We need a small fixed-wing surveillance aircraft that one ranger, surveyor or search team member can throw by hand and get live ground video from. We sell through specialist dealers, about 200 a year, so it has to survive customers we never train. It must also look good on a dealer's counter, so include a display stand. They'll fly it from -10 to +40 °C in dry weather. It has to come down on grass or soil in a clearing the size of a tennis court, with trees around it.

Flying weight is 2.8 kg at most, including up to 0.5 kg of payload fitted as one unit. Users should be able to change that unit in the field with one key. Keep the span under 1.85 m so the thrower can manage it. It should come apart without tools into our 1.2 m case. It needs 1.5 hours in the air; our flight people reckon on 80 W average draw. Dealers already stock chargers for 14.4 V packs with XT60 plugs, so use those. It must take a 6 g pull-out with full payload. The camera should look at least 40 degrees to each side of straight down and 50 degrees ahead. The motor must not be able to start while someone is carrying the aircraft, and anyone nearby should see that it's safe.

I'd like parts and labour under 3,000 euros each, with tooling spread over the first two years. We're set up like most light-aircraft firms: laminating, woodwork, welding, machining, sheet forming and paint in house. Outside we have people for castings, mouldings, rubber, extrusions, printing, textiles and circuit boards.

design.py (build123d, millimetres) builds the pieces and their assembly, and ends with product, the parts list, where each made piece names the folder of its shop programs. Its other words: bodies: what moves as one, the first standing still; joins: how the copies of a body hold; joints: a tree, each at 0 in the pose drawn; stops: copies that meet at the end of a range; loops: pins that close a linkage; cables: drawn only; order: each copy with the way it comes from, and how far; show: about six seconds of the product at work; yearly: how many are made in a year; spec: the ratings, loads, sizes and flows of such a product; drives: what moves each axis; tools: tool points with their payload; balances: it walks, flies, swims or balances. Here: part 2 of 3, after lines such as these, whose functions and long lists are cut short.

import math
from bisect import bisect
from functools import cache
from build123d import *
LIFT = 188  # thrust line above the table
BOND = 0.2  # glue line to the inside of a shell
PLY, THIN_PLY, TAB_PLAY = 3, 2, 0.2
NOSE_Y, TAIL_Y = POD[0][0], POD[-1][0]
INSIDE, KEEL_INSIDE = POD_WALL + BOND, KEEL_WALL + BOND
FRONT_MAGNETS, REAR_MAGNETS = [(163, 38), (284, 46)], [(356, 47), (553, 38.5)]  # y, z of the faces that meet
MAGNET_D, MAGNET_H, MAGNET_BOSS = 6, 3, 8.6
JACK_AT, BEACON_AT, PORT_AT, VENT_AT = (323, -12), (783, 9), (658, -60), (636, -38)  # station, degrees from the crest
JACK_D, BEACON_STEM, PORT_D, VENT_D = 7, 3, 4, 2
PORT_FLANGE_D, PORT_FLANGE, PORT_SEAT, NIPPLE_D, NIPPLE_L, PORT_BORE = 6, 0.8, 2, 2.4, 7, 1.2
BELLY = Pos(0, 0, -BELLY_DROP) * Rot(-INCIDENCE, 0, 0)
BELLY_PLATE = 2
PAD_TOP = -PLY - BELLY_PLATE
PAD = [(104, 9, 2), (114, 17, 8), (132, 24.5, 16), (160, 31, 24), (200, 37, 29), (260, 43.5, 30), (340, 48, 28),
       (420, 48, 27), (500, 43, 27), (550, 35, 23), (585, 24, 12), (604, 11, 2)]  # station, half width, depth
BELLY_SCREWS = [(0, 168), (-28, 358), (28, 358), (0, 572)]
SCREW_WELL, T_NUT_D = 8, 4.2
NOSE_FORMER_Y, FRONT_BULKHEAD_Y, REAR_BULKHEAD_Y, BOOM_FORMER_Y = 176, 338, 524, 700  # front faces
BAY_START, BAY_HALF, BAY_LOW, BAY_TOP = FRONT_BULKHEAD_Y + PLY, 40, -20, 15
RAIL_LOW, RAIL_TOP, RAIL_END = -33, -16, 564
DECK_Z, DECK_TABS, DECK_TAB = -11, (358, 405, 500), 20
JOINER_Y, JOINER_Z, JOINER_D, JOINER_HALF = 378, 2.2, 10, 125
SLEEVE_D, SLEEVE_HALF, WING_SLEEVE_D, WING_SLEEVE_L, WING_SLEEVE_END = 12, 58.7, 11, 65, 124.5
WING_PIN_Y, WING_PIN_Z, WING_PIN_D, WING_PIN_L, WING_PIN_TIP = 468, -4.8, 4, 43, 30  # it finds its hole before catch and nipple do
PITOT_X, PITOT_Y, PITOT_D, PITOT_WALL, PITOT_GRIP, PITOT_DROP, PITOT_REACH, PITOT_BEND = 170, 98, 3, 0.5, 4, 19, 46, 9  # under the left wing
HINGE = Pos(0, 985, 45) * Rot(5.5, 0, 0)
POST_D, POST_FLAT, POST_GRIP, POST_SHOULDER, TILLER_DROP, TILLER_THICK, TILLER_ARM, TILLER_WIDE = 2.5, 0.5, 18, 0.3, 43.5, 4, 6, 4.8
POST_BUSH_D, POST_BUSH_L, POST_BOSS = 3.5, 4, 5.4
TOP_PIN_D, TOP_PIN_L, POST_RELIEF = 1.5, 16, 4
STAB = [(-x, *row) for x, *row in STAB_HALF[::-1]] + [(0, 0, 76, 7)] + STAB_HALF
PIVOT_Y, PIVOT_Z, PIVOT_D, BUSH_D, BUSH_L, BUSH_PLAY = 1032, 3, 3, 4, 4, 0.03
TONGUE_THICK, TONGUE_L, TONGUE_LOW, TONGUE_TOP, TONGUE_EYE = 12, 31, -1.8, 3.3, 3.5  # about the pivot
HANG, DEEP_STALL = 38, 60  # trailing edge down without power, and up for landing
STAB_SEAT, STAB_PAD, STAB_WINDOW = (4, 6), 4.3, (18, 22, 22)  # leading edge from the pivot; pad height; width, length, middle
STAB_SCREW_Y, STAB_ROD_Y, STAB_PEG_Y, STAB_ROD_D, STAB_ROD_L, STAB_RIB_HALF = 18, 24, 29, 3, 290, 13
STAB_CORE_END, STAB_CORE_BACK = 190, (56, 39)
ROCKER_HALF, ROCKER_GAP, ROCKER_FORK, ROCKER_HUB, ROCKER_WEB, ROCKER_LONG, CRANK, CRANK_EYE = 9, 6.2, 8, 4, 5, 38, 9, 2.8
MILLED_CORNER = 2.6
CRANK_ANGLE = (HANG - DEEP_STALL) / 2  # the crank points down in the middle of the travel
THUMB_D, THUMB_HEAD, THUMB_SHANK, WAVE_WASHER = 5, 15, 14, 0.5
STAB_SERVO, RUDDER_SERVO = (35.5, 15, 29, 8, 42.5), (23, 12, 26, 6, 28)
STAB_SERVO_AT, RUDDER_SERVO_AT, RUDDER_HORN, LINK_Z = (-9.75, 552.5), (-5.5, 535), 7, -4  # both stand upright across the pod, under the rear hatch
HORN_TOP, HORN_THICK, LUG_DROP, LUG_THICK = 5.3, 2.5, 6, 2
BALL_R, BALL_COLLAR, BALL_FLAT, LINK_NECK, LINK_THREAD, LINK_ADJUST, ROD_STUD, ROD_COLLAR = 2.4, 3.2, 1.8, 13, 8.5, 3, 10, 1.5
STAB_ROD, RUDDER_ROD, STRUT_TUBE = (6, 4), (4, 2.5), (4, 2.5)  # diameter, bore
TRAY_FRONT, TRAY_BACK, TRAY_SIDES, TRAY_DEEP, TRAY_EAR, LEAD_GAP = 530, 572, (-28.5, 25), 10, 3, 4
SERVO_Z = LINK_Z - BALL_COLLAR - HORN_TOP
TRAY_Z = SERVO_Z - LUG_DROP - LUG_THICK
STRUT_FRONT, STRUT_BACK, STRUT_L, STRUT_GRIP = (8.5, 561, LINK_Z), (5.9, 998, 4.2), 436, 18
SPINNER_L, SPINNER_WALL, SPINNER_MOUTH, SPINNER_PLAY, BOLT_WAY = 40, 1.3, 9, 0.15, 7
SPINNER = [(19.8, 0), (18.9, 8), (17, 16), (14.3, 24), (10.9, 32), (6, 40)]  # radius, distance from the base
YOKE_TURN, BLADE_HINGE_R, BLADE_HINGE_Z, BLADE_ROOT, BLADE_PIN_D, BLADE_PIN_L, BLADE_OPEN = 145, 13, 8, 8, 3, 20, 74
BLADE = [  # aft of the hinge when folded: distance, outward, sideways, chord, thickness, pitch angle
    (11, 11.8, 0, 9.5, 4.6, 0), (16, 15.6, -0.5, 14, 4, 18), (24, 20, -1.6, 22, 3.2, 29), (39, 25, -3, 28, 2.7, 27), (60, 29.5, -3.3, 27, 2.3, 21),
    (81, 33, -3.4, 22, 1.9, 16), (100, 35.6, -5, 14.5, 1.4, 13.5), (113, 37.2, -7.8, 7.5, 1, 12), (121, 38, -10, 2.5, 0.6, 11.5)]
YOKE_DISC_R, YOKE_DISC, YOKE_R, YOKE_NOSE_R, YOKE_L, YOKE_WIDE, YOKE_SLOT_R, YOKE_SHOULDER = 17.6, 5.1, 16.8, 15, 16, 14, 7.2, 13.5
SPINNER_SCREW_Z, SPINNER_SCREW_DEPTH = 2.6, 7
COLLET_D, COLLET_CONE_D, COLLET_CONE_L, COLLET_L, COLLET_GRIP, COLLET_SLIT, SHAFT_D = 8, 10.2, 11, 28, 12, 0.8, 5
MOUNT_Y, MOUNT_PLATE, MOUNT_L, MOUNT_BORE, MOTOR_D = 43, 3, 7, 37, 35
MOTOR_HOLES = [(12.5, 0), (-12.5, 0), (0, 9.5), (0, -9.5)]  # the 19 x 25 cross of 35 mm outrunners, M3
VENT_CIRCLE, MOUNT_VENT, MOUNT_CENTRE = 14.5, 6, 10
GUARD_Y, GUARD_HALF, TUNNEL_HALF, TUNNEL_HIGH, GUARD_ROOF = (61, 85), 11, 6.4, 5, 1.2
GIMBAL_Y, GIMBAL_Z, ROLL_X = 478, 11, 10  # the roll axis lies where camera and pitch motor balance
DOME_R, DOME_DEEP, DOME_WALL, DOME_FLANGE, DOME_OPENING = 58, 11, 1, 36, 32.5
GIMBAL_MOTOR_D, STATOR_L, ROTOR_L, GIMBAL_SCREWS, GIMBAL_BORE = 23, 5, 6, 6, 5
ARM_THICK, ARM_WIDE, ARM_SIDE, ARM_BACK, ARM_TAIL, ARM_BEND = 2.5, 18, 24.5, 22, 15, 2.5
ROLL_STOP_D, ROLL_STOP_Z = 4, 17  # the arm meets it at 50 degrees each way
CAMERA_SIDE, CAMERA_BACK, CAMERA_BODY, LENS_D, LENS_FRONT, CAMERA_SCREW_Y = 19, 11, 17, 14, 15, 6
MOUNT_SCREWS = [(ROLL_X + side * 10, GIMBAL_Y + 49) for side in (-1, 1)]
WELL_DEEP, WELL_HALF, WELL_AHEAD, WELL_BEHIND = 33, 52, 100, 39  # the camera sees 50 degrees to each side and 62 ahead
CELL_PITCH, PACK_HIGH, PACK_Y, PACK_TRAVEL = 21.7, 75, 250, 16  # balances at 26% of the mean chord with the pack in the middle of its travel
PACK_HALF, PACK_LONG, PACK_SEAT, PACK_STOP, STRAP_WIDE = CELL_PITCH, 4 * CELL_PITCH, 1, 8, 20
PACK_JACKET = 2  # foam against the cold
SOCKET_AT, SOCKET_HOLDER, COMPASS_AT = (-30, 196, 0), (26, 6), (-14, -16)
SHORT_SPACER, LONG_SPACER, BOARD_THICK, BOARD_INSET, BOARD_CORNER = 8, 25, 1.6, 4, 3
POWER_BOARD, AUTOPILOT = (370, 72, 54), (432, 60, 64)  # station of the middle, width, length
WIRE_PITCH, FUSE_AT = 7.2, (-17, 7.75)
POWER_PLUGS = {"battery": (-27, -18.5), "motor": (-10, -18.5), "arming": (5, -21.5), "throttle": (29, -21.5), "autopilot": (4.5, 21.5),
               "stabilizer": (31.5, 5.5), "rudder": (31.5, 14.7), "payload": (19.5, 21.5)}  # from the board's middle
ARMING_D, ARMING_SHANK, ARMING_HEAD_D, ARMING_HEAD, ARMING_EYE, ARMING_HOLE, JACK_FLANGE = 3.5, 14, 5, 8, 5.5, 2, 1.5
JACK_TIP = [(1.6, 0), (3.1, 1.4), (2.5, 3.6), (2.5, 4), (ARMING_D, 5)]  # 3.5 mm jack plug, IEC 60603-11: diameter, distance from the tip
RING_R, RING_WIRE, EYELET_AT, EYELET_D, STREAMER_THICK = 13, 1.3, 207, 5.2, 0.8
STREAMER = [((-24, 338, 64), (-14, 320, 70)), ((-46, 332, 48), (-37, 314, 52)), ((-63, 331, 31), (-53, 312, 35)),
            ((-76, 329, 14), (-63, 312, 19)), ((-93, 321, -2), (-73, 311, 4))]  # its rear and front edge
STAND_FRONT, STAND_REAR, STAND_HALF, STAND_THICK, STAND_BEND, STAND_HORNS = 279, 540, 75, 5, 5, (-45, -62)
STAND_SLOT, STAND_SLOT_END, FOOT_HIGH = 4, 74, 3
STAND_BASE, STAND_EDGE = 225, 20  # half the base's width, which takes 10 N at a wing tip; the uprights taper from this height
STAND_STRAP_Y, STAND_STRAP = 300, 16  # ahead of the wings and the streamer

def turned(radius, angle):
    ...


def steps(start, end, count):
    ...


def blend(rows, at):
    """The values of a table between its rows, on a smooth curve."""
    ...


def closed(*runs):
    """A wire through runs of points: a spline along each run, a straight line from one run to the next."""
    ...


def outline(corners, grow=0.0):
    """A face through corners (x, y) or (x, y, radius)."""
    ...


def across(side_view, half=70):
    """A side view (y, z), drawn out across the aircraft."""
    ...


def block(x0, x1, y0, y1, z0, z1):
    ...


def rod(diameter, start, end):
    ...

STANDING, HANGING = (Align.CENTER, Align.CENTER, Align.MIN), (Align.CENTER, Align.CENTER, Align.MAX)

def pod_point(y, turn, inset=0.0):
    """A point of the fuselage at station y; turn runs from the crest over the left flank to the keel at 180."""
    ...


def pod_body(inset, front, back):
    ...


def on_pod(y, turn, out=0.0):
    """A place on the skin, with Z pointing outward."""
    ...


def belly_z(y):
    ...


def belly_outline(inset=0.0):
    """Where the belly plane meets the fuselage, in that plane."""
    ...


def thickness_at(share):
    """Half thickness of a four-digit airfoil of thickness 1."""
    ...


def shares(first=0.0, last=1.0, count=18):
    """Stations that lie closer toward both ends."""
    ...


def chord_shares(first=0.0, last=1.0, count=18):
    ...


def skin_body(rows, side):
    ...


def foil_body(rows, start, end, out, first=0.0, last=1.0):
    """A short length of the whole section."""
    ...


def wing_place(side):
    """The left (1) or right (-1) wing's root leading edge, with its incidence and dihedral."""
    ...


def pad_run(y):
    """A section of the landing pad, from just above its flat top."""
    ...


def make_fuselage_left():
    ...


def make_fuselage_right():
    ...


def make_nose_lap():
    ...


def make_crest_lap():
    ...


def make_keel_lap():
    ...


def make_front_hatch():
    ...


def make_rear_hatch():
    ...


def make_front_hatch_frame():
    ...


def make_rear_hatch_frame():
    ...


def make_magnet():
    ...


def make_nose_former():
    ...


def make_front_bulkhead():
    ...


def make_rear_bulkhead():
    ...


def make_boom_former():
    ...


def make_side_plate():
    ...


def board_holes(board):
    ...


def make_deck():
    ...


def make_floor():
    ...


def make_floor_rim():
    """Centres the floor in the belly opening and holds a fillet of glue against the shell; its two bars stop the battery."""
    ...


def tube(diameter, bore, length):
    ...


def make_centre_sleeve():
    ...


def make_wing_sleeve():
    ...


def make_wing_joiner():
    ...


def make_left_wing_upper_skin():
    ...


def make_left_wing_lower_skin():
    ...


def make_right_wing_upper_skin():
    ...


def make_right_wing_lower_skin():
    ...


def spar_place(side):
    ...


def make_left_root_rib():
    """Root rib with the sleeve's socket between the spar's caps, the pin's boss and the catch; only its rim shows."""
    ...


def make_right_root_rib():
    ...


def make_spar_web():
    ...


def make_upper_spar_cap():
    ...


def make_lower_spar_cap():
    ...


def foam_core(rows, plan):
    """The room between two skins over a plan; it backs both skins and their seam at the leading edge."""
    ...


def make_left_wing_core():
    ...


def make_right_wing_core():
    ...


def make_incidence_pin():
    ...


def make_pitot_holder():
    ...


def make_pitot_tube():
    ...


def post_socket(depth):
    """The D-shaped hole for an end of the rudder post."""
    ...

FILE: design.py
def make_rudder_post():
    with BuildPart() as post:
        add(rod(POST_D, (0, 0, -TILLER_DROP), (0, 0, POST_GRIP)))
        chamfer(post.edges().filter_by(GeomType.CIRCLE), 0.2)
        for start, end in ((-TILLER_DROP - 1, -TILLER_DROP + TILLER_THICK), (-POST_SHOULDER, POST_GRIP + 1)):
            add(block(-3, 3, POST_D / 2 - POST_FLAT, 3, start, end), mode=Mode.SUBTRACT)
    return post.part


def make_tiller():
    with BuildPart() as tiller:
        with BuildSketch():
            with Locations((-TILLER_ARM / 2, 0)):
                SlotCenterToCenter(TILLER_ARM, TILLER_WIDE)
            with Locations((-TILLER_ARM, 0)):
                Circle(1, mode=Mode.SUBTRACT)  # M2
        extrude(amount=TILLER_THICK)
        add(post_socket(TILLER_THICK), mode=Mode.SUBTRACT)
    return tiller.part


def make_rudder_bush():
    return tube(POST_BUSH_D, POST_D + BUSH_PLAY, POST_BUSH_L)


def make_rudder_pin():
    return pin(TOP_PIN_D, TOP_PIN_L)


# ---------------------------------------------------------------- Stabilizer

STRUT = Location(Plane(STRUT_BACK, x_dir=(Vector(STRUT_BACK) - Vector(STRUT_FRONT)).cross(Vector(0, 0, 1)), z_dir=Vector(STRUT_FRONT) - Vector(STRUT_BACK)))


def make_tail_block():
    slot, front = TONGUE_THICK / 2 + 0.1, STRUT_BACK[1] - STRUT_GRIP
    with BuildPart() as tail:
        add(pod_body(INSIDE, front, TAIL_Y + 1))
        add(pod_body(0, TAIL_Y + 0.25, TAIL_Y + 2.5))
        add(block(-20, 20, front - 1, PIVOT_Y, -20, PIVOT_Z + TONGUE_LOW), mode=Mode.SUBTRACT)  # the pushrod passes below
        add(block(-20, POST_BOSS / 2 + 0.3, front - 1, TAIL_Y - 22, 0, 20), mode=Mode.SUBTRACT)  # the strut's socket reaches forward beside the rudder post
        add(block(-slot, slot, PIVOT_Y - TONGUE_L - 0.1, PIVOT_Y, 0, PIVOT_Z + TONGUE_TOP + 0.1), mode=Mode.SUBTRACT)
        with Locations(STRUT):
            Cylinder(STRUT_TUBE[0] / 2 + 0.05, STRUT_GRIP + 1, align=STANDING, mode=Mode.SUBTRACT)
    return tail.part


def as_milled(face):
    """An outline with its inside corners as a 5 mm cutter leaves them."""
    return Face(face.outer_wire().offset_2d(MILLED_CORNER).offset_2d(-MILLED_CORNER))


def tongue_side():
    with BuildSketch() as side:
        Circle(TONGUE_EYE)
        add(outline([(-TONGUE_L, TONGUE_LOW), (0, TONGUE_LOW), (0, TONGUE_TOP), (-TONGUE_L, TONGUE_TOP)]))
    return as_milled(side.face())


def make_pivot_tongue():  # carries the stabilizer's pivot into the tail block
    side = tongue_side()
    with BuildPart() as tongue:
        extrude(side, TONGUE_THICK, dir=(0, 0, 1))
        Hole(BUSH_D / 2 - 0.01)
    return tongue.part


def make_pivot_bush():
    return tube(BUSH_D, PIVOT_D + BUSH_PLAY, BUSH_L)


def make_pivot_pin():
    return pin(PIVOT_D, 2 * ROCKER_HALF)


CRANK_PIN = turned(CRANK, CRANK_ANGLE - 90)
ROCKER_TOP, STAB_SCREW_AT, STAB_PEG_AT = STAB_SEAT[1] - STAB_PAD, STAB_SEAT[0] + STAB_SCREW_Y, STAB_SEAT[0] + STAB_PEG_Y


def rocker_side(with_crank):
    """The rocker's side view (aft, up) about the pivot."""
    with BuildSketch() as side:
        Circle(ROCKER_HUB)
        add(outline([(0, ROCKER_TOP), (0, ROCKER_TOP - ROCKER_WEB), (ROCKER_LONG, ROCKER_TOP - ROCKER_WEB, 2), (ROCKER_LONG, ROCKER_TOP, 0.5)]))
        if with_crank:
            SlotArc(Edge.make_line((0, 0), CRANK_PIN), 2 * CRANK_EYE)
    return as_milled(side.face())


def make_rocker():
    body, crank = rocker_side(False), rocker_side(True)
    with BuildPart() as rocker:
        extrude(Plane.YZ.offset(-ROCKER_HALF) * body, ROCKER_HALF + ROCKER_GAP, dir=(1, 0, 0))
        extrude(Plane.YZ.offset(ROCKER_GAP) * crank, ROCKER_HALF - ROCKER_GAP, dir=(1, 0, 0))
        with BuildSketch():
            RectangleRounded(2 * ROCKER_GAP, 2 * ROCKER_FORK, MILLED_CORNER)
        extrude(amount=6, both=True, mode=Mode.SUBTRACT)
        with BuildSketch(Plane.YZ):
            Circle(PIVOT_D / 2 - 0.01)
            with Locations(CRANK_PIN):
                Circle(1)  # M2
        extrude(amount=ROCKER_HALF, both=True, mode=Mode.SUBTRACT)
        with Locations((0, STAB_SCREW_AT)):
            Hole(1.5)  # M3
        with Locations((0, STAB_PEG_AT)):
            Hole(PIVOT_D / 2 - 0.01)
    return rocker.part


def stab_window(grow=0.0):
    wide, long, middle = STAB_WINDOW
    return outline([(sx * wide / 2, middle + sy * long / 2, 2) for sx, sy in ((-1, -1), (1, -1), (1, 1), (-1, 1))], grow)


def make_stabilizer_skin():
    with BuildPart() as skin:
        add(skin_body(STAB, 1))
        extrude(stab_window(), 10, mode=Mode.SUBTRACT)
    return skin.part


def make_stabilizer_centre_rib():
    with BuildPart() as rib:
        add(foil_body(STAB, -STAB_RIB_HALF, STAB_RIB_HALF, -BOND, 0.04, 0.6))
        extrude(stab_window(-0.3), STAB_PAD, both=True)
        add(rod(PIVOT_D + 0.1, (0, STAB_PEG_Y, -9), (0, STAB_PEG_Y, 2)), mode=Mode.SUBTRACT)
        add(rod(3.2, (0, STAB_SCREW_Y, -9), (0, STAB_SCREW_Y, 9)), mode=Mode.SUBTRACT)
        add(rod(STAB_ROD_D + 0.1, (-STAB_RIB_HALF, STAB_ROD_Y, 0), (STAB_RIB_HALF, STAB_ROD_Y, 0)), mode=Mode.SUBTRACT)
    return rib.part


def make_stabilizer_core():
    start = STAB_RIB_HALF + BOND
    with BuildSketch() as plan:
        add(outline([(start, -5), (STAB_CORE_END, -5), (STAB_CORE_END, STAB_CORE_BACK[1]), (start, STAB_CORE_BACK[0])]))
        with Locations((0, STAB_ROD_Y)):
            Rectangle(STAB_ROD_L + 2, STAB_ROD_D + 0.05, mode=Mode.SUBTRACT)
    return foam_core(STAB, plan.face())


def make_stabilizer_spar():
    return pin(STAB_ROD_D, STAB_ROD_L)


def make_stabilizer_peg():
    return pin(PIVOT_D, 2 * ROCKER_WEB)


def make_wave_washer():
    with BuildPart() as washer:
        Cylinder(3.5, WAVE_WASHER, align=STANDING)
        Hole(1.6)
    return washer.part


def make_thumb_screw():
    with BuildPart() as thumb:
        Cylinder(THUMB_D / 2, THUMB_HEAD, align=STANDING)
        Cylinder(1.5, THUMB_SHANK, align=HANGING)  # M3
        ends = thumb.edges().filter_by(GeomType.CIRCLE).sort_by(Axis.Z)
        chamfer([ends[0], ends[-1]], 0.4)
    return thumb.part


# ---------------------------------------------------------------- Servos and links

STAB_SERVO_PLACE, RUDDER_SERVO_PLACE = Pos(*STAB_SERVO_AT, SERVO_Z) * Rot(0, 0, 180), Pos(*RUDDER_SERVO_AT, SERVO_Z)
LEAD_GAP_Y = STAB_SERVO_AT[1] - (STAB_SERVO[1] + LEAD_GAP) / 2
SERVOS = [(STAB_SERVO_PLACE, STAB_SERVO), (RUDDER_SERVO_PLACE, RUDDER_SERVO)]


def servo_screws(sizes):
    length, _, _, output, spacing = sizes
    return [(output - length / 2 + side * spacing / 2, 0, -LUG_DROP) for side in (-1, 1)]


def servo_case(sizes):
    length, width, height, output, spacing = sizes
    with BuildPart() as case:
        with Locations((output - length / 2, 0)):
            Box(length, width, height, align=HANGING)
        fillet(case.edges().filter_by(Axis.Z), 1)
        with Locations((output - length / 2, 0, -LUG_DROP)):
            Box(spacing + 5, width - 2.5, LUG_THICK, align=HANGING)
        Cylinder(width / 2 - 1, 1.5, align=STANDING)
        Cylinder(2.55, 8, mode=Mode.SUBTRACT)
        with Locations(*servo_screws(sizes)):
            Hole(1.2)
    return case.part


def servo_horn(arm):
    with BuildPart() as horn:
        with BuildSketch(Plane.XY.offset(HORN_TOP)):
            Circle(3.6)
            with Locations((arm / 2, 0)):
                SlotCenterToCenter(arm, 4.8)
            with Locations((arm, 0)):
                Circle(1, mode=Mode.SUBTRACT)  # M2
        extrude(amount=-HORN_THICK)
        add(rod(5, (0, 0, -3.95), (0, 0, HORN_TOP - 1)))
    return horn.part


def make_stabilizer_servo():
    return servo_case(STAB_SERVO)


def make_rudder_servo():
    return servo_case(RUDDER_SERVO)


def make_stabilizer_servo_horn():
    return servo_horn(CRANK)


def make_rudder_servo_horn():
    return servo_horn(RUDDER_HORN)


def make_servo_tray():
    """Floats fore and aft in the side plates. A carbon strut ties it to the tail, so that the trim stays when heat stretches the boom."""
    low, (x, y, z) = TRAY_Z - TRAY_DEEP, STRUT_FRONT
    with BuildPart() as tray:
        add(block(*TRAY_SIDES, TRAY_FRONT, TRAY_BACK, low, TRAY_Z))
        add(block(-BAY_HALF - PLY, BAY_HALF + PLY, TRAY_FRONT, RAIL_END - 2, TRAY_Z - TRAY_EAR, TRAY_Z))
        for side in (-1, 1):
            add(block(*sorted((side * (BAY_HALF - 2), side * (BAY_HALF - TAB_PLAY))), TRAY_FRONT, RAIL_END - 2, TRAY_Z - 2 * TRAY_EAR, TRAY_Z))
        add(across(outline([(y, low), (TRAY_BACK, low), (y + STRUT_GRIP, z - 4), (y + STRUT_GRIP, z + 4, 2), (y, z + 4, 2)]), 4).moved(Pos(x + 1, 0, 0)))
        with BuildSketch(Plane(STRUT)):
            with Locations((-3, 0)):
                SlotCenterToCenter(6, STRUT_TUBE[0] + 0.2)
        extrude(amount=STRUT_L + 3, mode=Mode.SUBTRACT)
        with Locations((0, LEAD_GAP_Y, TRAY_Z)):  # both leads rise between the servos
            Box(STAB_SERVO[0] + 0.5, LEAD_GAP, TRAY_DEEP, align=HANGING, mode=Mode.SUBTRACT)
        for place, sizes in SERVOS:
            length, width, height, output, _ = sizes
            with Locations(place * Pos(output - length / 2, 0, 0)):
                Box(length + 0.5, width + 0.5, height, align=HANGING, mode=Mode.SUBTRACT)
            with Locations(*[place * Pos(*at) for at in servo_screws(sizes)]):
                Cylinder(0.88, LUG_THICK + TRAY_DEEP + 1, align=HANGING, mode=Mode.SUBTRACT)
    return tray.part


def make_link_ball():
    with BuildPart() as ball:
        Sphere(BALL_R)
        Box(6, 6, 2 * BALL_FLAT, mode=Mode.INTERSECT)
        add(rod(3.1, (0, 0, -BALL_COLLAR), (0, 0, 0)))
        Hole(1.05)
    return ball.part


def make_link_eye():
    with BuildPart() as eye:
        Cylinder(3.5, 2.6)
        add(block(0, 4.5, -1.5, 1.5, -1.3, 1.3))
        add(rod(4, (4, 0, 0), (LINK_NECK, 0, 0)))
        add(rod(2, (LINK_NECK - LINK_THREAD, 0, 0), (LINK_NECK, 0, 0)), mode=Mode.SUBTRACT)  # M2
        Sphere(BALL_R + 0.015, mode=Mode.SUBTRACT)
    return eye.part


def rod_end(diameter, bore):
    """Glued into a pushrod; the link eye is screwed along its stud to set the length, and locked by a nut."""
    with BuildPart() as end:
        Cylinder(1, ROD_STUD, align=HANGING)  # M2
        Cylinder(diameter / 2, ROD_COLLAR, align=STANDING)
        Cylinder(bore / 2 - 0.05, ROD_COLLAR + 12, align=STANDING)
    return end.part


def make_link_nut():
    with BuildPart() as nut:
        with BuildSketch():
            RegularPolygon(2, 6, major_radius=False)
            Circle(1, mode=Mode.SUBTRACT)
        extrude(amount=1.6)
    return nut.part


def make_stabilizer_rod_end():
    return rod_end(*STAB_ROD)


def make_rudder_rod_end():
    return rod_end(*RUDDER_ROD)


ROCKER = Pos(0, PIVOT_Y, PIVOT_Z) * Rot(-HANG, 0, 0)
STABILIZER = ROCKER * Pos(0, *STAB_SEAT)
TILLER = HINGE * Pos(0, 0, -TILLER_DROP)
STAB_HORN_PLACE = STAB_SERVO_PLACE * Rot(0, 0, 180 - HANG + CRANK_ANGLE)
RUDDER_HORN_PLACE = RUDDER_SERVO_PLACE * Rot(0, 0, 180)
BALLS = [STAB_HORN_PLACE * Pos(CRANK, 0, HORN_TOP + BALL_COLLAR), ROCKER * Pos(ROCKER_GAP - BALL_COLLAR, CRANK_PIN.X, CRANK_PIN.Y) * Rot(0, -90, 0),
         RUDDER_HORN_PLACE * Pos(RUDDER_HORN, 0, HORN_TOP + BALL_COLLAR), TILLER * Pos(-TILLER_ARM, 0, -BALL_COLLAR) * Rot(180, 0, 0)]
LINK_ENDS = [(0, 1), (1, 0), (2, 3), (3, 2)]  # each ball, and the one at the rod's other end


def link_eye_place(here, there):
    way, axis = (BALLS[there].position - BALLS[here].position).normalized(), Plane(BALLS[here]).z_dir
    return Location(Plane(BALLS[here].position, x_dir=way, z_dir=axis - way * axis.dot(way)))


def rod_end_place(here, there):
    return link_eye_place(here, there) * Pos(LINK_NECK + LINK_ADJUST, 0, 0) * Rot(0, 90, 0)


def link_length(first):
    return (BALLS[first + 1].position - BALLS[first].position).length


def pushrod_length(first):
    return math.floor(link_length(first) - 2 * (LINK_NECK + LINK_ADJUST + ROD_COLLAR))


def make_stabilizer_pushrod():
    return tube(*STAB_ROD, pushrod_length(0))


def make_rudder_pushrod():
    return tube(*RUDDER_ROD, pushrod_length(2))


def make_tray_strut():
    return tube(*STRUT_TUBE, STRUT_L)


# ---------------------------------------------------------------- Motor and propeller

def mount_radius(depth):
    return pod_point(MOUNT_Y + depth, 90, INSIDE).X


def make_motor_mount():
    with BuildPart() as mount:
        with BuildSketch(Plane.XZ):
            Polygon((MOUNT_CENTRE / 2, 0), (MOUNT_CENTRE / 2, -MOUNT_PLATE), (MOUNT_BORE / 2, -MOUNT_PLATE), (MOUNT_BORE / 2 + 2, -MOUNT_L),
                    (mount_radius(MOUNT_L), -MOUNT_L), (mount_radius(0), 0), align=None)
        revolve(axis=Axis.Z)
        with Locations(*MOTOR_HOLES):
            Hole(1.7)
        with PolarLocations(VENT_CIRCLE, 4, 45):
            Hole(MOUNT_VENT / 2)
    return mount.part


def make_motor_stator():
    with BuildPart() as stator:
        Cylinder(MOTOR_D / 2, 8, align=HANGING)
        Cylinder(14, 31, align=HANGING)
        Hole(SHAFT_D / 2 + 0.03)
        with Locations(*MOTOR_HOLES):
            Hole(1.5, 6)
        with PolarLocations(VENT_CIRCLE, 4, 45):
            Hole(2, 8)
    return stator.part


def make_motor_rotor():
    with BuildPart() as rotor:
        add(rod(MOTOR_D, (0, 0, -8.6), (0, 0, -35)))
        chamfer(rotor.edges().sort_by(Axis.Z)[0], 2)
        add(rod(28.6, (0, 0, 0), (0, 0, -31.05)), mode=Mode.SUBTRACT)
        with PolarLocations(9.5, 6):
            Hole(2.6)
        add(rod(SHAFT_D, (0, 0, -37), (0, 0, MOUNT_Y + MOUNT_PLATE - SPINNER_L + COLLET_GRIP - 1)))
    return rotor.part


def make_lead_guard():  # keeps the phase leads on the keel, clear of the motor's turning bell, and laps the seam
    front, back = GUARD_Y
    outside, tunnel, roof = (pod_body(KEEL_INSIDE + sunk, front - 8, back + 8) for sunk in (0, TUNNEL_HIGH, TUNNEL_HIGH + GUARD_ROOF))
    with BuildPart() as guard:
        add(block(-GUARD_HALF, GUARD_HALF, front, back, -50, 0))
        add(outside, mode=Mode.INTERSECT)
        add(roof, mode=Mode.SUBTRACT)
        add(block(-TUNNEL_HALF, TUNNEL_HALF, front - 1, back + 1, -50, 0) - tunnel, mode=Mode.SUBTRACT)
    return guard.part


def make_collet():  # its H7 bore slides onto the motor's h6 shaft until the hub nut closes it
    with BuildPart() as collet:
        with BuildSketch(Plane.XZ):
            Polygon((0, COLLET_GRIP), (SHAFT_D / 2, COLLET_GRIP), (SHAFT_D / 2, -1), (COLLET_CONE_D / 2 + 0.1, -1), (COLLET_D / 2, COLLET_CONE_L),
                    (COLLET_D / 2, COLLET_L - 0.7), (COLLET_D / 2 - 0.7, COLLET_L), (0, COLLET_L), align=None)  # M8 x 1
        revolve(axis=Axis.Z)
        add(block(-9, 9, -COLLET_SLIT / 2, COLLET_SLIT / 2, -2, COLLET_CONE_L - 1), mode=Mode.SUBTRACT)
    return collet.part


def yoke_slot(side):
    return outline([(side * YOKE_SLOT_R, -BLADE_ROOT / 2 - 0.1, 2.6), (side * 30, -BLADE_ROOT / 2 - 0.1), (side * 30, BLADE_ROOT / 2 + 0.1), (side * YOKE_SLOT_R, BLADE_ROOT / 2 + 0.1, 2.6)])


def make_yoke():  # with the spinner's backplate
    with BuildPart() as yoke:
        with BuildSketch(Plane.XZ):
            Polygon((COLLET_CONE_D / 2, 0), (YOKE_DISC_R, 0), (YOKE_DISC_R, YOKE_DISC), (YOKE_R, YOKE_DISC), (YOKE_R, BLADE_HINGE_Z + 2), (YOKE_NOSE_R, YOKE_L),
                    (COLLET_D / 2 + 0.1, YOKE_L), (COLLET_D / 2 + 0.1, COLLET_CONE_L - 1), align=None)
        revolve(axis=Axis.Z)
        for side in (-1, 1):
            with Locations((0, side * (YOKE_WIDE / 2 + 10), YOKE_DISC)):
                Box(50, 20, YOKE_L, align=STANDING, mode=Mode.SUBTRACT)
            extrude(yoke_slot(side), YOKE_SHOULDER, mode=Mode.SUBTRACT)  # the slot's floor stops the open blade
            add(rod(BLADE_PIN_D + 0.1, (side * BLADE_HINGE_R, -20, BLADE_HINGE_Z), (side * BLADE_HINGE_R, 20, BLADE_HINGE_Z)), mode=Mode.SUBTRACT)
            add(rod(2, (0, side * 20, SPINNER_SCREW_Z), (0, side * (YOKE_DISC_R - SPINNER_SCREW_DEPTH), SPINNER_SCREW_Z)), mode=Mode.SUBTRACT)  # M2
    return yoke.part


SPINNER_SCREWS = [Pos(0, side * (YOKE_DISC_R + 1.6), SPINNER_SCREW_Z) * Rot(-side * 90, 0, 0) for side in (-1, 1)]


def make_spinner():
    outside = [Vector(*point) for point in SPINNER]
    inside = [Vector(YOKE_DISC_R + SPINNER_PLAY, YOKE_DISC + 2), *[Vector(r - SPINNER_WALL, z) for r, z in SPINNER[2:-1]], Vector(SPINNER_MOUTH / 2, SPINNER_L)]
    with BuildPart() as spinner:
        with BuildSketch(Plane.XZ):
            with BuildLine():
                Spline(*outside)
                Line(outside[-1], inside[-1])
                Spline(*inside)
                Polyline(inside[0], (YOKE_DISC_R + SPINNER_PLAY, 0), outside[0])
            make_face()
        revolve(axis=Axis.Z)
        with Locations((0, 0, -1)):
            Box(50, BLADE_ROOT + 0.8, 20.5, align=STANDING, mode=Mode.SUBTRACT)
        for side in (-1, 1):
            add(rod(BOLT_WAY, (side * BLADE_HINGE_R, -20, BLADE_HINGE_Z), (side * BLADE_HINGE_R, 20, BLADE_HINGE_Z)), mode=Mode.SUBTRACT)
        with Locations(*SPINNER_SCREWS):
            CounterSinkHole(1.1, 2.25, 4, 90)
    return spinner.part


def blade_section(distance):
    outward, sideways, chord, thick, pitch = blend(BLADE, distance)
    camber = min((distance - BLADE[0][0]) / 40, 0.35)
    place = Pos(outward, sideways, -distance) * Rot(0, 0, -pitch)
    back, face = ([Vector(thick * (side * (thickness_at(u) + 0.08 * u) + camber * 4 * u * (1 - u)), chord * (0.5 - u)) for u in chord_shares(count=10)] for side in (1, -1))
    return place * closed(back, face[::-1])


def make_propeller_blade():
    distance, outward = BLADE[0][:2]
    with BuildPart() as blade:
        with BuildSketch(Plane.XZ):
            Circle(3.8)
            add(outline([(0, 3.2), (-2.4, -2.9), (outward - 2.6, -distance + 3.2), (outward - 0.6, -distance - 2.5), (outward + 3.4, -distance - 1.5), (outward + 0.9, -distance + 5.5, 5)]))
            Circle(BLADE_PIN_D / 2 + 0.03, mode=Mode.SUBTRACT)
        extrude(amount=BLADE_ROOT / 2, both=True)
        add(Solid.make_loft([blade_section(distance + (BLADE[-1][0] - distance) * share) for share in shares(count=16)]))
    return blade.part


def make_hinge_bolt():
    return screw(BLADE_PIN_D, BLADE_PIN_L, 5.5, 3, 2.5)


def make_hinge_nut():  # the backplate keeps it from turning
    return lock_nut(BLADE_PIN_D, 5.5, 2.4, 4)


def make_hub_washer():
    with BuildPart() as washer:
        Cylinder(8, 1.6, align=STANDING)
        Hole(4.2)
    return washer.part


def make_hub_nut():
    return lock_nut(COLLET_D, 13, 6.8, 9.2)


# ---------------------------------------------------------------- Belly module

def make_belly_plate():
    face = belly_outline(0.5)
    with BuildPart() as plate:
        with BuildSketch():
            add(face)
            with Locations((0, GIMBAL_Y)):
                Circle(DOME_OPENING, mode=Mode.SUBTRACT)
            with Locations((0, PACK_Y)):  # the battery strap passes here
                RectangleRounded(2 * PACK_HALF + 8, STRAP_WIDE + 10, 5, mode=Mode.SUBTRACT)
            with Locations((0, 140)):
                RectangleRounded(26, 36, 10, mode=Mode.SUBTRACT)
            with Locations((0, 196), (0, 320), (0, 370)):
                RectangleRounded(38, 36, 10, mode=Mode.SUBTRACT)
            with Locations(*BELLY_SCREWS, *MOUNT_SCREWS):
                Circle(1.7, mode=Mode.SUBTRACT)
        extrude(amount=BELLY_PLATE)
    return plate.part


def make_landing_pad():
    with BuildPart() as pad:
        add(Solid.make_loft([closed(pad_run(y)) for y in shares(PAD[0][0], PAD[-1][0], 30)]))
        add(block(-60, 60, 90, 620, 0, 5), mode=Mode.SUBTRACT)
        for z, radius in ((1, DOME_FLANGE + 0.5), (-3, DOME_FLANGE + 1.3)):  # the camera's well
            with BuildSketch(Plane((0, GIMBAL_Y, z))):
                Circle(radius)
        with BuildSketch(Plane((0, GIMBAL_Y + (WELL_BEHIND - WELL_AHEAD) / 2, -WELL_DEEP))):
            Ellipse(WELL_HALF, (WELL_AHEAD + WELL_BEHIND) / 2)
        loft(ruled=True, mode=Mode.SUBTRACT)
        with Locations(*[(x, y, 1) for x, y in BELLY_SCREWS + MOUNT_SCREWS]):
            Cone(SCREW_WELL / 2 + 1.5, SCREW_WELL / 2, 36, align=HANGING, mode=Mode.SUBTRACT)
    return pad.part


def make_camera_window():  # its flange lies under the belly plate, so that a blow presses it onto its seat
    with BuildPart() as dome:
        Cylinder(DOME_FLANGE, DOME_WALL, align=HANGING)
        with Locations((0, 0, DOME_R - DOME_DEEP)):
            Sphere(DOME_R)
            Sphere(DOME_R - DOME_WALL, mode=Mode.SUBTRACT)
        split(bisect_by=Plane.XY, keep=Keep.BOTTOM)
    return dome.part


GIMBAL = BELLY * Pos(0, GIMBAL_Y, GIMBAL_Z)
GIMBAL_MOTOR_L = STATOR_L + ROTOR_L
GIMBAL_BACK = ARM_BACK + ARM_THICK + GIMBAL_MOTOR_L
ROLL_MOTOR = GIMBAL * Pos(ROLL_X, GIMBAL_BACK, 0) * Rot(90, 0, 0)
PITCH_MOTOR = GIMBAL * Pos(ARM_SIDE, 0, 0) * Rot(0, -90, 0) * Rot(0, 0, 90)
MOTOR_SCREWS = [(0, side * GIMBAL_SCREWS) for side in (-1, 1)]
CRADLE_SEAT, MOUNT_WALL, MOUNT_GUSSET = 2, 2.5, 25  # the gussets reach above the motor's upper screw


def make_gimbal_stator():
    with BuildPart() as stator:
        Cylinder(GIMBAL_MOTOR_D / 2, STATOR_L - 0.3, align=STANDING)
        Cylinder(4, GIMBAL_MOTOR_L - 2, align=STANDING)
        Hole(GIMBAL_BORE / 2)
        with Locations(*MOTOR_SCREWS):
            Cylinder(1, STATOR_L - 0.5, align=STANDING, mode=Mode.SUBTRACT)
    return stator.part


def make_gimbal_rotor():
    with BuildPart() as rotor:
        add(rod(GIMBAL_MOTOR_D, (0, 0, STATOR_L), (0, 0, GIMBAL_MOTOR_L)))
        Cylinder(4.03, GIMBAL_MOTOR_L - 1.95, align=STANDING, mode=Mode.SUBTRACT)
        Hole(GIMBAL_BORE / 2)
        with Locations(*[(x, y, GIMBAL_MOTOR_L) for x, y in MOTOR_SCREWS]):
            Hole(1, 4.5)
    return rotor.part


def make_gimbal_mount():
    seat, back = -PLY - GIMBAL_Z, GIMBAL_BACK
    with BuildPart() as mount:
        with BuildSketch(Plane.XZ.offset(-back)):
            add(Pos(ROLL_X, 0) * outline([(-12, seat), (12, seat), (12, ROLL_STOP_Z + 3, 9), (-12, ROLL_STOP_Z + 3, 9)]))
            with Locations((ROLL_X, 0)):
                Circle(GIMBAL_BORE / 2, mode=Mode.SUBTRACT)
                with Locations(*MOTOR_SCREWS):
                    Circle(1.15, mode=Mode.SUBTRACT)
        extrude(amount=-MOUNT_WALL)
        add(rod(ROLL_STOP_D, (ROLL_X, ARM_BACK, ROLL_STOP_Z), (ROLL_X, back, ROLL_STOP_Z)))
        for x, y in MOUNT_SCREWS:
            add(across(outline([(back + 1, seat), (y - GIMBAL_Y, seat), (y - GIMBAL_Y, seat + 8), (back + 1, seat + MOUNT_GUSSET)]), 1).moved(Pos(x, 0, 0)))
            with Locations((x, y - GIMBAL_Y, seat)):
                Cylinder(3.5, 10, align=STANDING)
                Cylinder(1.16, 12, align=STANDING, mode=Mode.SUBTRACT)
    return mount.part


def make_gimbal_arm():
    side, back, tail, end = ARM_SIDE + ARM_THICK, ARM_BACK + ARM_THICK, ROLL_X - ARM_TAIL, -ARM_WIDE / 2
    with BuildPart() as arm:
        extrude(outline([(tail, ARM_BACK), (ARM_SIDE, ARM_BACK, ARM_BEND), (ARM_SIDE, end), (side, end), (side, back, ARM_BEND + ARM_THICK), (tail, back)]),
                ARM_WIDE / 2, both=True)
        fillet(arm.edges().filter_by(Axis.X).group_by(Axis.Y)[0], ARM_WIDE / 2 - 1)
        fillet(arm.edges().filter_by(Axis.Y).group_by(Axis.X)[0], 1)
        for plane in (Plane.XZ.offset(-back).shift_origin((ROLL_X, back, 0)), Plane.YZ.offset(side)):
            with BuildSketch(plane):
                Circle(GIMBAL_BORE / 2)
                with Locations(*MOTOR_SCREWS):
                    Circle(1.15)
            extrude(amount=ARM_THICK, both=True, mode=Mode.SUBTRACT)
    return arm.part


def make_cable_bush():
    with BuildPart() as bush:
        Cylinder(GIMBAL_BORE / 2 + 0.9, 0.6, align=STANDING)
        Cylinder(GIMBAL_BORE / 2 + 0.02, ARM_THICK + 2, align=HANGING)
        Hole(GIMBAL_BORE / 2 - 0.4)
    return bush.part


def make_camera_cradle():
    half, face = CAMERA_SIDE / 2, ARM_SIDE - GIMBAL_MOTOR_L
    with BuildPart() as cradle:
        add(block(half + 0.1, face, -half, half, -half, CAMERA_BACK + 2))
        add(block(-half, face, -half, half, CAMERA_BACK, CAMERA_BACK + 2))
        fillet(cradle.edges().filter_by(Axis.X).group_by(Axis.Z)[0], 6)
        with Locations(*[Pos(half, 0, z) * Rot(0, -90, 0) for _, z in MOTOR_SCREWS]):
            CounterBoreHole(1.15, 2.2, face - half - CRADLE_SEAT, 6)
        add(rod(GIMBAL_BORE, (half, 0, 0), (face, 0, 0)), mode=Mode.SUBTRACT)
        with Locations(*[(0, side * CAMERA_SCREW_Y) for side in (-1, 1)]):
            Hole(1.15)
    return cradle.part


def make_camera():
    with BuildPart() as camera:
        with Locations((0, 0, CAMERA_BACK)):
            Box(CAMERA_SIDE, CAMERA_SIDE, CAMERA_BODY, align=HANGING)
        fillet(camera.edges().filter_by(Axis.Z), 2)
        Cylinder(6, LENS_FRONT, align=HANGING)
        with Locations((0, 0, -LENS_FRONT)):
            Cylinder(LENS_D / 2, 5, align=STANDING)
            Cone(LENS_D / 2 - 1.2, 4, 1.5, align=STANDING, mode=Mode.SUBTRACT)
        with Locations(*[(0, side * CAMERA_SCREW_Y, CAMERA_BACK) for side in (-1, 1)]):
            Hole(1, 4.5)
    return camera.part


# ---------------------------------------------------------------- Electrics

def unit(wide, long, high, corner=2.0):
    with BuildPart() as case:
        with BuildSketch():
            RectangleRounded(wide, long, corner)
        extrude(amount=high)
        chamfer(case.edges().group_by(Axis.Z)[-1], min(0.8, high / 4))
    return case.part


def make_battery():  # eight 21700 cells under a sleeve
    with BuildPart() as pack:
        with BuildSketch():
            with GridLocations(CELL_PITCH, CELL_PITCH, 2, 4):
                Circle(CELL_PITCH / 2 - 0.1)
            RectangleRounded(2 * PACK_HALF - 5, PACK_LONG - 5, 9)
        extrude(amount=PACK_HIGH)
        for z in (0, PACK_HIGH - 4):
            with BuildSketch(Plane.XY.offset(z)):
                RectangleRounded(2 * PACK_HALF, PACK_LONG, CELL_PITCH / 2)
            extrude(amount=4)
    return pack.part

def make_battery_jacket():  # ends above the pack's stops; the leads leave through its front
    front = -PACK_LONG / 2
    with BuildPart() as jacket:
        with BuildSketch(Plane.XY.offset(PLY)):
            RectangleRounded(2 * (PACK_HALF + PACK_JACKET), PACK_LONG + 2 * PACK_JACKET, CELL_PITCH / 2 + PACK_JACKET)
        extrude(amount=PACK_HIGH + PACK_JACKET - PLY)
        with BuildSketch():
            RectangleRounded(2 * PACK_HALF + 0.1, PACK_LONG + 0.1, CELL_PITCH / 2)
        extrude(amount=PACK_HIGH, mode=Mode.SUBTRACT)
        add(block(-6, 18, front - 9, front + 9, PACK_HIGH - 9, PACK_HIGH), mode=Mode.SUBTRACT)
    return jacket.part


def make_battery_strap():
    wide, top = 2 * (PACK_HALF + PACK_JACKET), PACK_SEAT + PACK_HIGH + PACK_JACKET
    with BuildPart() as strap:
        with BuildSketch(Plane.XZ):
            with Locations((0, (top - PLY) / 2)):
                RectangleRounded(wide + 2, top + PLY + 2, 1)
                Rectangle(wide, top + PLY, mode=Mode.SUBTRACT)
        extrude(amount=STRAP_WIDE / 2, both=True)
    return strap.part


def make_battery_mat():  # the strap presses the pack onto it, which keeps the pack where it is set
    return unit(2 * PACK_HALF - 3, PACK_LONG + PACK_TRAVEL - 2, PACK_SEAT)


def make_socket_holder():  # holds the socket upright under the front hatch
    (x, y, z), (long, deep) = SOCKET_AT, SOCKET_HOLDER
    with BuildPart() as holder:
        add(block(-70, x + 6, y - long / 2, y + long / 2, z - deep, z))
        add(block(-70, x - 17, y - long / 2, y + long / 2, z - deep - 4, z + 6))
        add(pod_body(INSIDE - 0.03, y - 25, y + 25), mode=Mode.INTERSECT)
        add(block(x - 4.4, x + 4.4, y - 8.3, y + 8.3, z - deep, z), mode=Mode.SUBTRACT)
    return holder.part


def xt60_face(grow):
    """The keyed section of an XT60 plug."""
    return outline([(-4.1, -8), (4.1, -8), (4.1, 5.5), (1.6, 8), (-1.6, 8), (-4.1, 5.5)], grow)


def make_battery_socket():
    with BuildPart() as socket:
        extrude(xt60_face(0), 8, both=True)
        with BuildSketch():
            RectangleRounded(10, 26, 3)
        extrude(amount=2)
        extrude(Pos(0, 0, 8) * xt60_face(-0.8), -7, mode=Mode.SUBTRACT)
    return socket.part


def make_battery_plug():
    with BuildPart() as plug:
        extrude(xt60_face(0), 9)
        extrude(xt60_face(-0.78), -6.9)
    return plug.part


def make_motor_controller():
    with BuildPart() as controller:
        add(unit(26, 50, 8))
        with Locations((0, -4, 8)):
            with GridLocations(3.4, 1, 7, 1):
                Box(1.2, 32, 4, align=STANDING)
        with Locations((-6, 19, 9), (6, 19, 9)):
            Cylinder(4, 11, rotation=(90, 0, 0))
    return controller.part


def make_radio():
    return unit(57, 32, 12)


def make_satellite_receiver():
    with BuildPart() as receiver:
        add(unit(30, 30, 5))
        with Locations((0, 0, 5)):
            Box(25, 25, 4, align=STANDING)
    return receiver.part


def make_airspeed_sensor():
    with BuildPart() as sensor:
        add(unit(20, 16, 7))
        with Locations((-4, 0, 7), (4, 0, 7)):
            Cylinder(1.2, 4, align=STANDING)
    return sensor.part


def make_gimbal_driver():
    return unit(34, 30, 7)


def make_compass():
    return unit(16, 9, 3)


def make_antenna():
    return unit(10, 44, 1.2)


def bare_board(board, wires=(), pegs=()):
    y, wide, long = board
    with BuildPart() as card:
        with BuildSketch():
            RectangleRounded(wide, long, BOARD_CORNER)
            with Locations(*[(x, at - y) for x, at in board_holes(board)]):
                Circle(1.35, mode=Mode.SUBTRACT)
            for x, at in wires:
                with Locations((x - WIRE_PITCH / 2, at), (x + WIRE_PITCH / 2, at)):
                    Circle(1.35, mode=Mode.SUBTRACT)
            for at in pegs:
                with Locations(at):
                    Circle(1.2, mode=Mode.SUBTRACT)
        extrude(amount=BOARD_THICK)
    return card.part


def make_power_board():
    return bare_board(POWER_BOARD, [POWER_PLUGS["battery"], POWER_PLUGS["motor"]], [FUSE_AT])


def make_autopilot_board():
    return bare_board(AUTOPILOT)


def board_spacer(length):
    with BuildPart() as spacer:
        with BuildSketch():
            RegularPolygon(2.25, 6, major_radius=False)
            Circle(1.25, mode=Mode.SUBTRACT)
        extrude(amount=length)
    return spacer.part


def make_short_spacer():
    return board_spacer(SHORT_SPACER)


def make_long_spacer():
    return board_spacer(LONG_SPACER)


def make_arming_socket():
    with BuildPart() as socket:
        Cylinder(JACK_D / 2 + 1.2, JACK_FLANGE, align=STANDING)
        Cylinder(JACK_D / 2, 18, align=HANGING)
        with Locations((0, 0, JACK_FLANGE)):
            Hole(ARMING_D / 2 + 0.02, 4)
            Hole(ARMING_D / 2 - 0.02, ARMING_SHANK + 1)  # between its contact springs
    return socket.part


def make_arming_pin():
    with BuildPart() as arming:
        with BuildSketch(Plane.XZ):
            Polygon((0, -ARMING_SHANK), *[(diameter / 2, z - ARMING_SHANK) for diameter, z in JACK_TIP], (ARMING_D / 2, 0), (ARMING_HEAD_D / 2, 0),
                    (ARMING_HEAD_D / 2, ARMING_HEAD), (0, ARMING_HEAD), align=None)
        revolve(axis=Axis.Z)
        chamfer(arming.edges().filter_by(GeomType.CIRCLE).sort_by(Axis.Z)[-1], 0.5)
        add(rod(ARMING_HOLE, (-4, 0, ARMING_EYE), (4, 0, ARMING_EYE)), mode=Mode.SUBTRACT)
    return arming.part


ARMING_PIN = on_pod(*JACK_AT, JACK_FLANGE) * Rot(0, 0, 5)
RING = ARMING_PIN * Pos(0, 0, ARMING_EYE) * Rot(35, 0, 0) * Pos(0, RING_R, 0)


def make_split_ring():
    with BuildPart() as ring:
        Torus(RING_R, RING_WIRE / 2)
    return ring.part


STREAMER_EDGES = [[Vector(*blend([(k, *row[side]) for k, row in enumerate(STREAMER)], at)) for at in steps(0, len(STREAMER) - 1, 8)] for side in (0, 1)]


def streamer_normal(k):
    rear, front = STREAMER_EDGES
    return (front[k] - rear[k]).cross(rear[min(k + 1, 8)] - rear[max(k - 1, 0)]).normalized()


EYELET = Location(Plane((RING * Pos(turned(RING_R, EYELET_AT))).position, z_dir=streamer_normal(0)))


def make_streamer():
    sections = []
    for k, (rear, front) in enumerate(zip(*STREAMER_EDGES)):
        out = streamer_normal(k) * STREAMER_THICK / 2
        sections.append(Wire.make_polygon([rear + out, front + out, front - out, rear - out]))
    with BuildPart() as streamer:
        add(Solid.make_loft(sections))
        add(EYELET * make_eyelet(), mode=Mode.SUBTRACT)
        with Locations(EYELET):
            Cylinder(EYELET_D / 2, 6, mode=Mode.SUBTRACT)
    return streamer.part


def make_eyelet():
    with BuildPart() as eyelet:
        Cylinder(EYELET_D / 2, STREAMER_THICK)
        with Locations((0, 0, STREAMER_THICK / 2 + 0.2), (0, 0, -STREAMER_THICK / 2 - 0.2)):
            Cylinder(EYELET_D / 2 + 1.2, 0.4)
        Hole(EYELET_D / 2 - 0.6)
    return eyelet.part


def make_beacon():
    with BuildPart() as beacon:
        Cylinder(5, 3.5, align=STANDING)
        fillet(beacon.edges().sort_by(Axis.Z)[-1], 2.5)
        with Locations((0, 0, 3)):
            Sphere(1.6)
        Cylinder(BEACON_STEM / 2, 4, align=HANGING)
    return beacon.part


def make_static_port():
    with BuildPart() as port:
        Cylinder(PORT_FLANGE_D / 2, PORT_FLANGE, align=STANDING)
        Cylinder(PORT_D / 2, PORT_SEAT, align=HANGING)
        Cylinder(NIPPLE_D / 2, NIPPLE_L, align=HANGING)
        Hole(PORT_BORE / 2)
    return port.part


# ---------------------------------------------------------------- Display stand

def cradle(y, top, slotted=False):
    """An upright's front view (x, height above the table), hollowed to the pad at the station where the pad is fullest."""
    pad = [(BELLY * Pos(p + Vector(0, 0, PAD_TOP))).position for p in pad_run((BELLY.inverse() * Pos(0, y, belly_z(y) - 25)).position.Y)]
    seat = [Vector(p.X, p.Z + LIFT) for p in pad[2:-2]]
    mouth, high = seat[0].X + 11, top + LIFT
    with BuildSketch() as upright:
        add(outline([(-STAND_BASE, 0), (STAND_BASE, 0), (STAND_BASE, STAND_EDGE, 9), (STAND_HALF, high, 9), (mouth, high, 9), tuple(seat[0])[:2],
                     tuple(seat[-1])[:2], (-mouth, high, 9), (-STAND_HALF, high, 9), (-STAND_BASE, STAND_EDGE, 9)]))
        add(-Face(closed(seat)), mode=Mode.SUBTRACT)
        if slotted:
            with Locations((0, high)):
                SlotOverall(2 * (high - STAND_SLOT_END), STAND_SLOT, rotation=90, mode=Mode.SUBTRACT)
    return upright.face()


def cradles():
    return cradle(STAND_FRONT + STAND_THICK, STAND_HORNS[0], slotted=True), cradle(STAND_REAR - STAND_THICK, STAND_HORNS[1])


def make_stand():
    low, inner, outer = FOOT_HIGH + STAND_THICK, STAND_BEND, STAND_BEND + STAND_THICK
    front, rear = STAND_FRONT + STAND_THICK, STAND_REAR - STAND_THICK
    shapes = [Solid.extrude(Plane.XZ.offset(-y) * face, (0, way, 0)) for face, y, way in zip(cradles(), (STAND_FRONT - 1, STAND_REAR + 1), (140, -140))]
    with BuildPart() as stand:
        add(shapes)
        add(across(outline([(STAND_FRONT, LIFT), (STAND_FRONT, FOOT_HIGH, outer), (STAND_REAR, FOOT_HIGH, outer), (STAND_REAR, LIFT),
                            (rear, LIFT), (rear, low, inner), (front, low, inner), (front, LIFT)]), STAND_BASE + 1), mode=Mode.INTERSECT)
        for x in (-STRAP_SIDE, STRAP_SIDE):  # the strap passes here
            add(block(x - 1.6, x + 1.6, STAND_STRAP_Y - STAND_STRAP / 2 - 1, STAND_STRAP_Y + STAND_STRAP / 2 + 1, 0, low + 1), mode=Mode.SUBTRACT)
    return stand.part


STRAP_SIDE = pod_point(STAND_STRAP_Y + STAND_STRAP / 2, 90).X + 0.6


def strap_room(out):
    """What the stand's strap encloses, seen from the front: the fuselage's upper half and all below it down to the base, grown by out."""
    over = [pod_point(STAND_STRAP_Y + STAND_STRAP / 2, turn, -out) for turn in steps(90, -90, 20)]
    low = FOOT_HIGH - LIFT - out
    face = Face(closed([Vector(p.X, p.Z) for p in over], [Vector(over[-1].X, low)], [Vector(over[0].X, low)]))
    return face if face.normal_at().Z > 0 else -face


def make_stand_strap():  # holds the aircraft in its cradle
    with BuildPart() as strap:
        with BuildSketch(Plane.XZ):
            add(strap_room(1.1))
            add(strap_room(0.1), mode=Mode.SUBTRACT)
        extrude(amount=STAND_STRAP / 2, both=True)
    return strap.part


def make_foot():
    with BuildPart() as foot:
        Cone(4.2, 5, FOOT_HIGH, align=HANGING)
    return foot.part


# ---------------------------------------------------------------- Fasteners

def pin(diameter, length, lead=None):
    with BuildPart() as dowel:
        Cylinder(diameter / 2, length, align=STANDING)
        chamfer(dowel.edges().filter_by(GeomType.CIRCLE), lead or diameter / 10)
    return dowel.part


def screw(diameter, length, head_d, head_h, key, point=0.0):
    with BuildPart() as bolt:
        Cylinder(head_d / 2, head_h, align=STANDING)
        fillet(bolt.edges().sort_by(Axis.Z)[-1], min(head_h, head_d / 2 - key / 1.7) * (0.15 if head_h >= diameter else 0.7))
        Cylinder(diameter / 2, length - point, align=HANGING)
        if point:
            with Locations((0, 0, point - length)):
                Cone(diameter / 10, diameter / 2, point, align=HANGING)
        with BuildSketch(Plane.XY.offset(head_h)):
            RegularPolygon(key / 2, 6, major_radius=False)
        extrude(amount=-0.55 * head_h, mode=Mode.SUBTRACT)
    return bolt.part


def lock_nut(diameter, flats, body, high):
    with BuildPart() as nut:
        with BuildSketch():
            RegularPolygon(flats / 2, 6, major_radius=False)
        extrude(amount=body)
        with Locations((0, 0, body)):
            Cone(0.47 * flats, 0.4 * flats, high - body, align=STANDING)
        Hole(diameter / 2)
    return nut.part


def make_motor_screw():
    return screw(3, 8, 5.7, 1.65, 2)


def make_belly_screw():
    return screw(3, 6, 5.7, 1.65, 2)


def make_board_screw():
    return screw(2.5, 5, 4.7, 1.4, 1.5)


def make_link_screw():
    return screw(2, 8, 3.8, 2, 1.5)


def make_gimbal_screw():
    return screw(2, 6, 4, 1.6, 1.3)


def make_servo_screw():
    return screw(2.2, 9.5, 4.2, 1.8, 1.3, 1.75)


def make_mount_screw():
    return screw(2.9, 9.5, 5.5, 2.4, 1.8, 2.3)


def make_spinner_screw():
    with BuildPart() as bolt:
        Cone(1, 2.24, 1.24, align=HANGING)
        Cylinder(1, 6, align=HANGING)
        with BuildSketch():
            RegularPolygon(0.65, 6, major_radius=False)
        extrude(amount=-0.8, mode=Mode.SUBTRACT)
    return bolt.part


def make_drive_in_nut():
    with BuildPart() as nut:
        Cylinder(4.5, 1, align=STANDING)
        Cylinder(T_NUT_D / 2, PLY - 0.2, align=HANGING)
        Hole(1.5)
    return nut.part


# ---------------------------------------------------------------- Assembly

AIR = Pos(0, 0, LIFT)
HUB = Pos(0, SPINNER_L, 0) * Rot(90, 0, 0) * Rot(0, 0, YOKE_TURN)
MOUNT = Pos(0, MOUNT_Y, 0) * Rot(90, 0, 0)
MOTOR = MOUNT * Pos(0, 0, -MOUNT_PLATE)
BLADES = [HUB * Rot(0, 0, angle) * Pos(BLADE_HINGE_R, 0, BLADE_HINGE_Z) for angle in (0, 180)]
SOCKET = Pos(*SOCKET_AT)
SPANWISE, UPSIDE_DOWN = Rot(0, 90, 0), Rot(180, 0, 0)
SIDES = (1, -1)


def former_place(y):
    return Location(Plane.XZ.offset(-y - PLY))


if __name__ == "__main__":
    magnet, side_plate, spar_web, upper_cap, lower_cap = make_magnet(), make_side_plate(), make_spar_web(), make_upper_spar_cap(), make_lower_spar_cap()
    wing_sleeve, wing_pin, pivot_bush = make_wing_sleeve(), make_incidence_pin(), make_pivot_bush()
    stabilizer_rod_end, rudder_rod_end, link_nut = make_stabilizer_rod_end(), make_rudder_rod_end(), make_link_nut()
    stabilizer_skin, stabilizer_core, link_ball, link_eye = make_stabilizer_skin(), make_stabilizer_core(), make_link_ball(), make_link_eye()
    blade, hinge_bolt, gimbal_stator, gimbal_rotor = make_propeller_blade(), make_hinge_bolt(), make_gimbal_stator(), make_gimbal_rotor()
    motor_screw, belly_screw, hinge_nut = make_motor_screw(), make_belly_screw(), make_hinge_nut()
    board_screw, link_screw, gimbal_screw = make_board_screw(), make_link_screw(), make_gimbal_screw()
    servo_screw, mount_screw, spinner_screw = make_servo_screw(), make_mount_screw(), make_spinner_screw()
    drive_in_nut, short_spacer, long_spacer, cable_bush, foot = make_drive_in_nut(), make_short_spacer(), make_long_spacer(), make_cable_bush(), make_foot()
    assembly = Compound(children=[
        AIR * make_fuselage_left(),  # Fuselage left-1
        AIR * make_fuselage_right(),  # Fuselage right-1
        AIR * make_nose_lap(),  # Nose lap-1
        AIR * make_crest_lap(),  # Crest lap-1
        AIR * make_keel_lap(),  # Keel lap-1
        AIR * make_front_hatch(),  # Front hatch-1
        AIR * make_rear_hatch(),  # Rear hatch-1
        AIR * make_front_hatch_frame(),  # Front hatch frame-1
        AIR * make_rear_hatch_frame(),  # Rear hatch frame-1
        *[AIR * Pos(0, y, z - down) * magnet for down in (0, MAGNET_H) for y, z in FRONT_MAGNETS + REAR_MAGNETS],  # Magnet
        AIR * former_place(NOSE_FORMER_Y) * make_nose_former(),  # Nose former-1
        AIR * former_place(FRONT_BULKHEAD_Y) * make_front_bulkhead(),  # Front bulkhead-1
        AIR * former_place(REAR_BULKHEAD_Y) * make_rear_bulkhead(),  # Rear bulkhead-1
        AIR * former_place(BOOM_FORMER_Y) * make_boom_former(),  # Boom former-1
        *[AIR * Location(Plane.YZ.offset(x)) * side_plate for x in (BAY_HALF, -BAY_HALF - PLY)],  # Side plate
        AIR * Pos(0, 0, DECK_Z - THIN_PLY) * make_deck(),  # Deck-1
        AIR * BELLY * Pos(0, 0, -PLY) * make_floor(),  # Floor-1
        AIR * BELLY * make_floor_rim(),  # Floor rim-1
        *[AIR * BELLY * Pos(*at) * drive_in_nut for at in BELLY_SCREWS],  # Drive-in nut
        AIR * Pos(0, JOINER_Y, JOINER_Z) * SPANWISE * make_centre_sleeve(),  # Centre sleeve-1
        AIR * Pos(-JOINER_HALF, JOINER_Y, JOINER_Z) * SPANWISE * make_wing_joiner(),  # Wing joiner-1
        *[AIR * Pos(side * (WING_SLEEVE_END - WING_SLEEVE_L / 2), JOINER_Y, JOINER_Z) * SPANWISE * wing_sleeve for side in SIDES],  # Wing sleeve
        AIR * wing_place(1) * make_left_wing_upper_skin(),  # Left wing upper skin-1
        AIR * wing_place(1) * make_left_wing_lower_skin(),  # Left wing lower skin-1
        AIR * wing_place(-1) * make_right_wing_upper_skin(),  # Right wing upper skin-1
        AIR * wing_place(-1) * make_right_wing_lower_skin(),  # Right wing lower skin-1
        AIR * make_left_root_rib(),  # Left root rib-1
        AIR * make_right_root_rib(),  # Right root rib-1
        *[AIR * spar_place(side) * spar_web for side in SIDES],  # Spar web
        *[AIR * spar_place(side) * upper_cap for side in SIDES],  # Upper spar cap
        *[AIR * spar_place(side) * lower_cap for side in SIDES],  # Lower spar cap
        AIR * wing_place(1) * make_left_wing_core(),  # Left wing core-1
        AIR * wing_place(-1) * make_right_wing_core(),  # Right wing core-1
        *[AIR * Pos(side * WING_PIN_TIP, WING_PIN_Y, WING_PIN_Z) * Rot(0, side * 90, 0) * wing_pin for side in SIDES],  # Incidence pin
        AIR * wing_place(1) * make_pitot_holder(),  # Pitot holder-1
        AIR * wing_place(1) * Pos(PITOT_X, PITOT_Y, 0) * make_pitot_tube(),  # Pitot tube-1
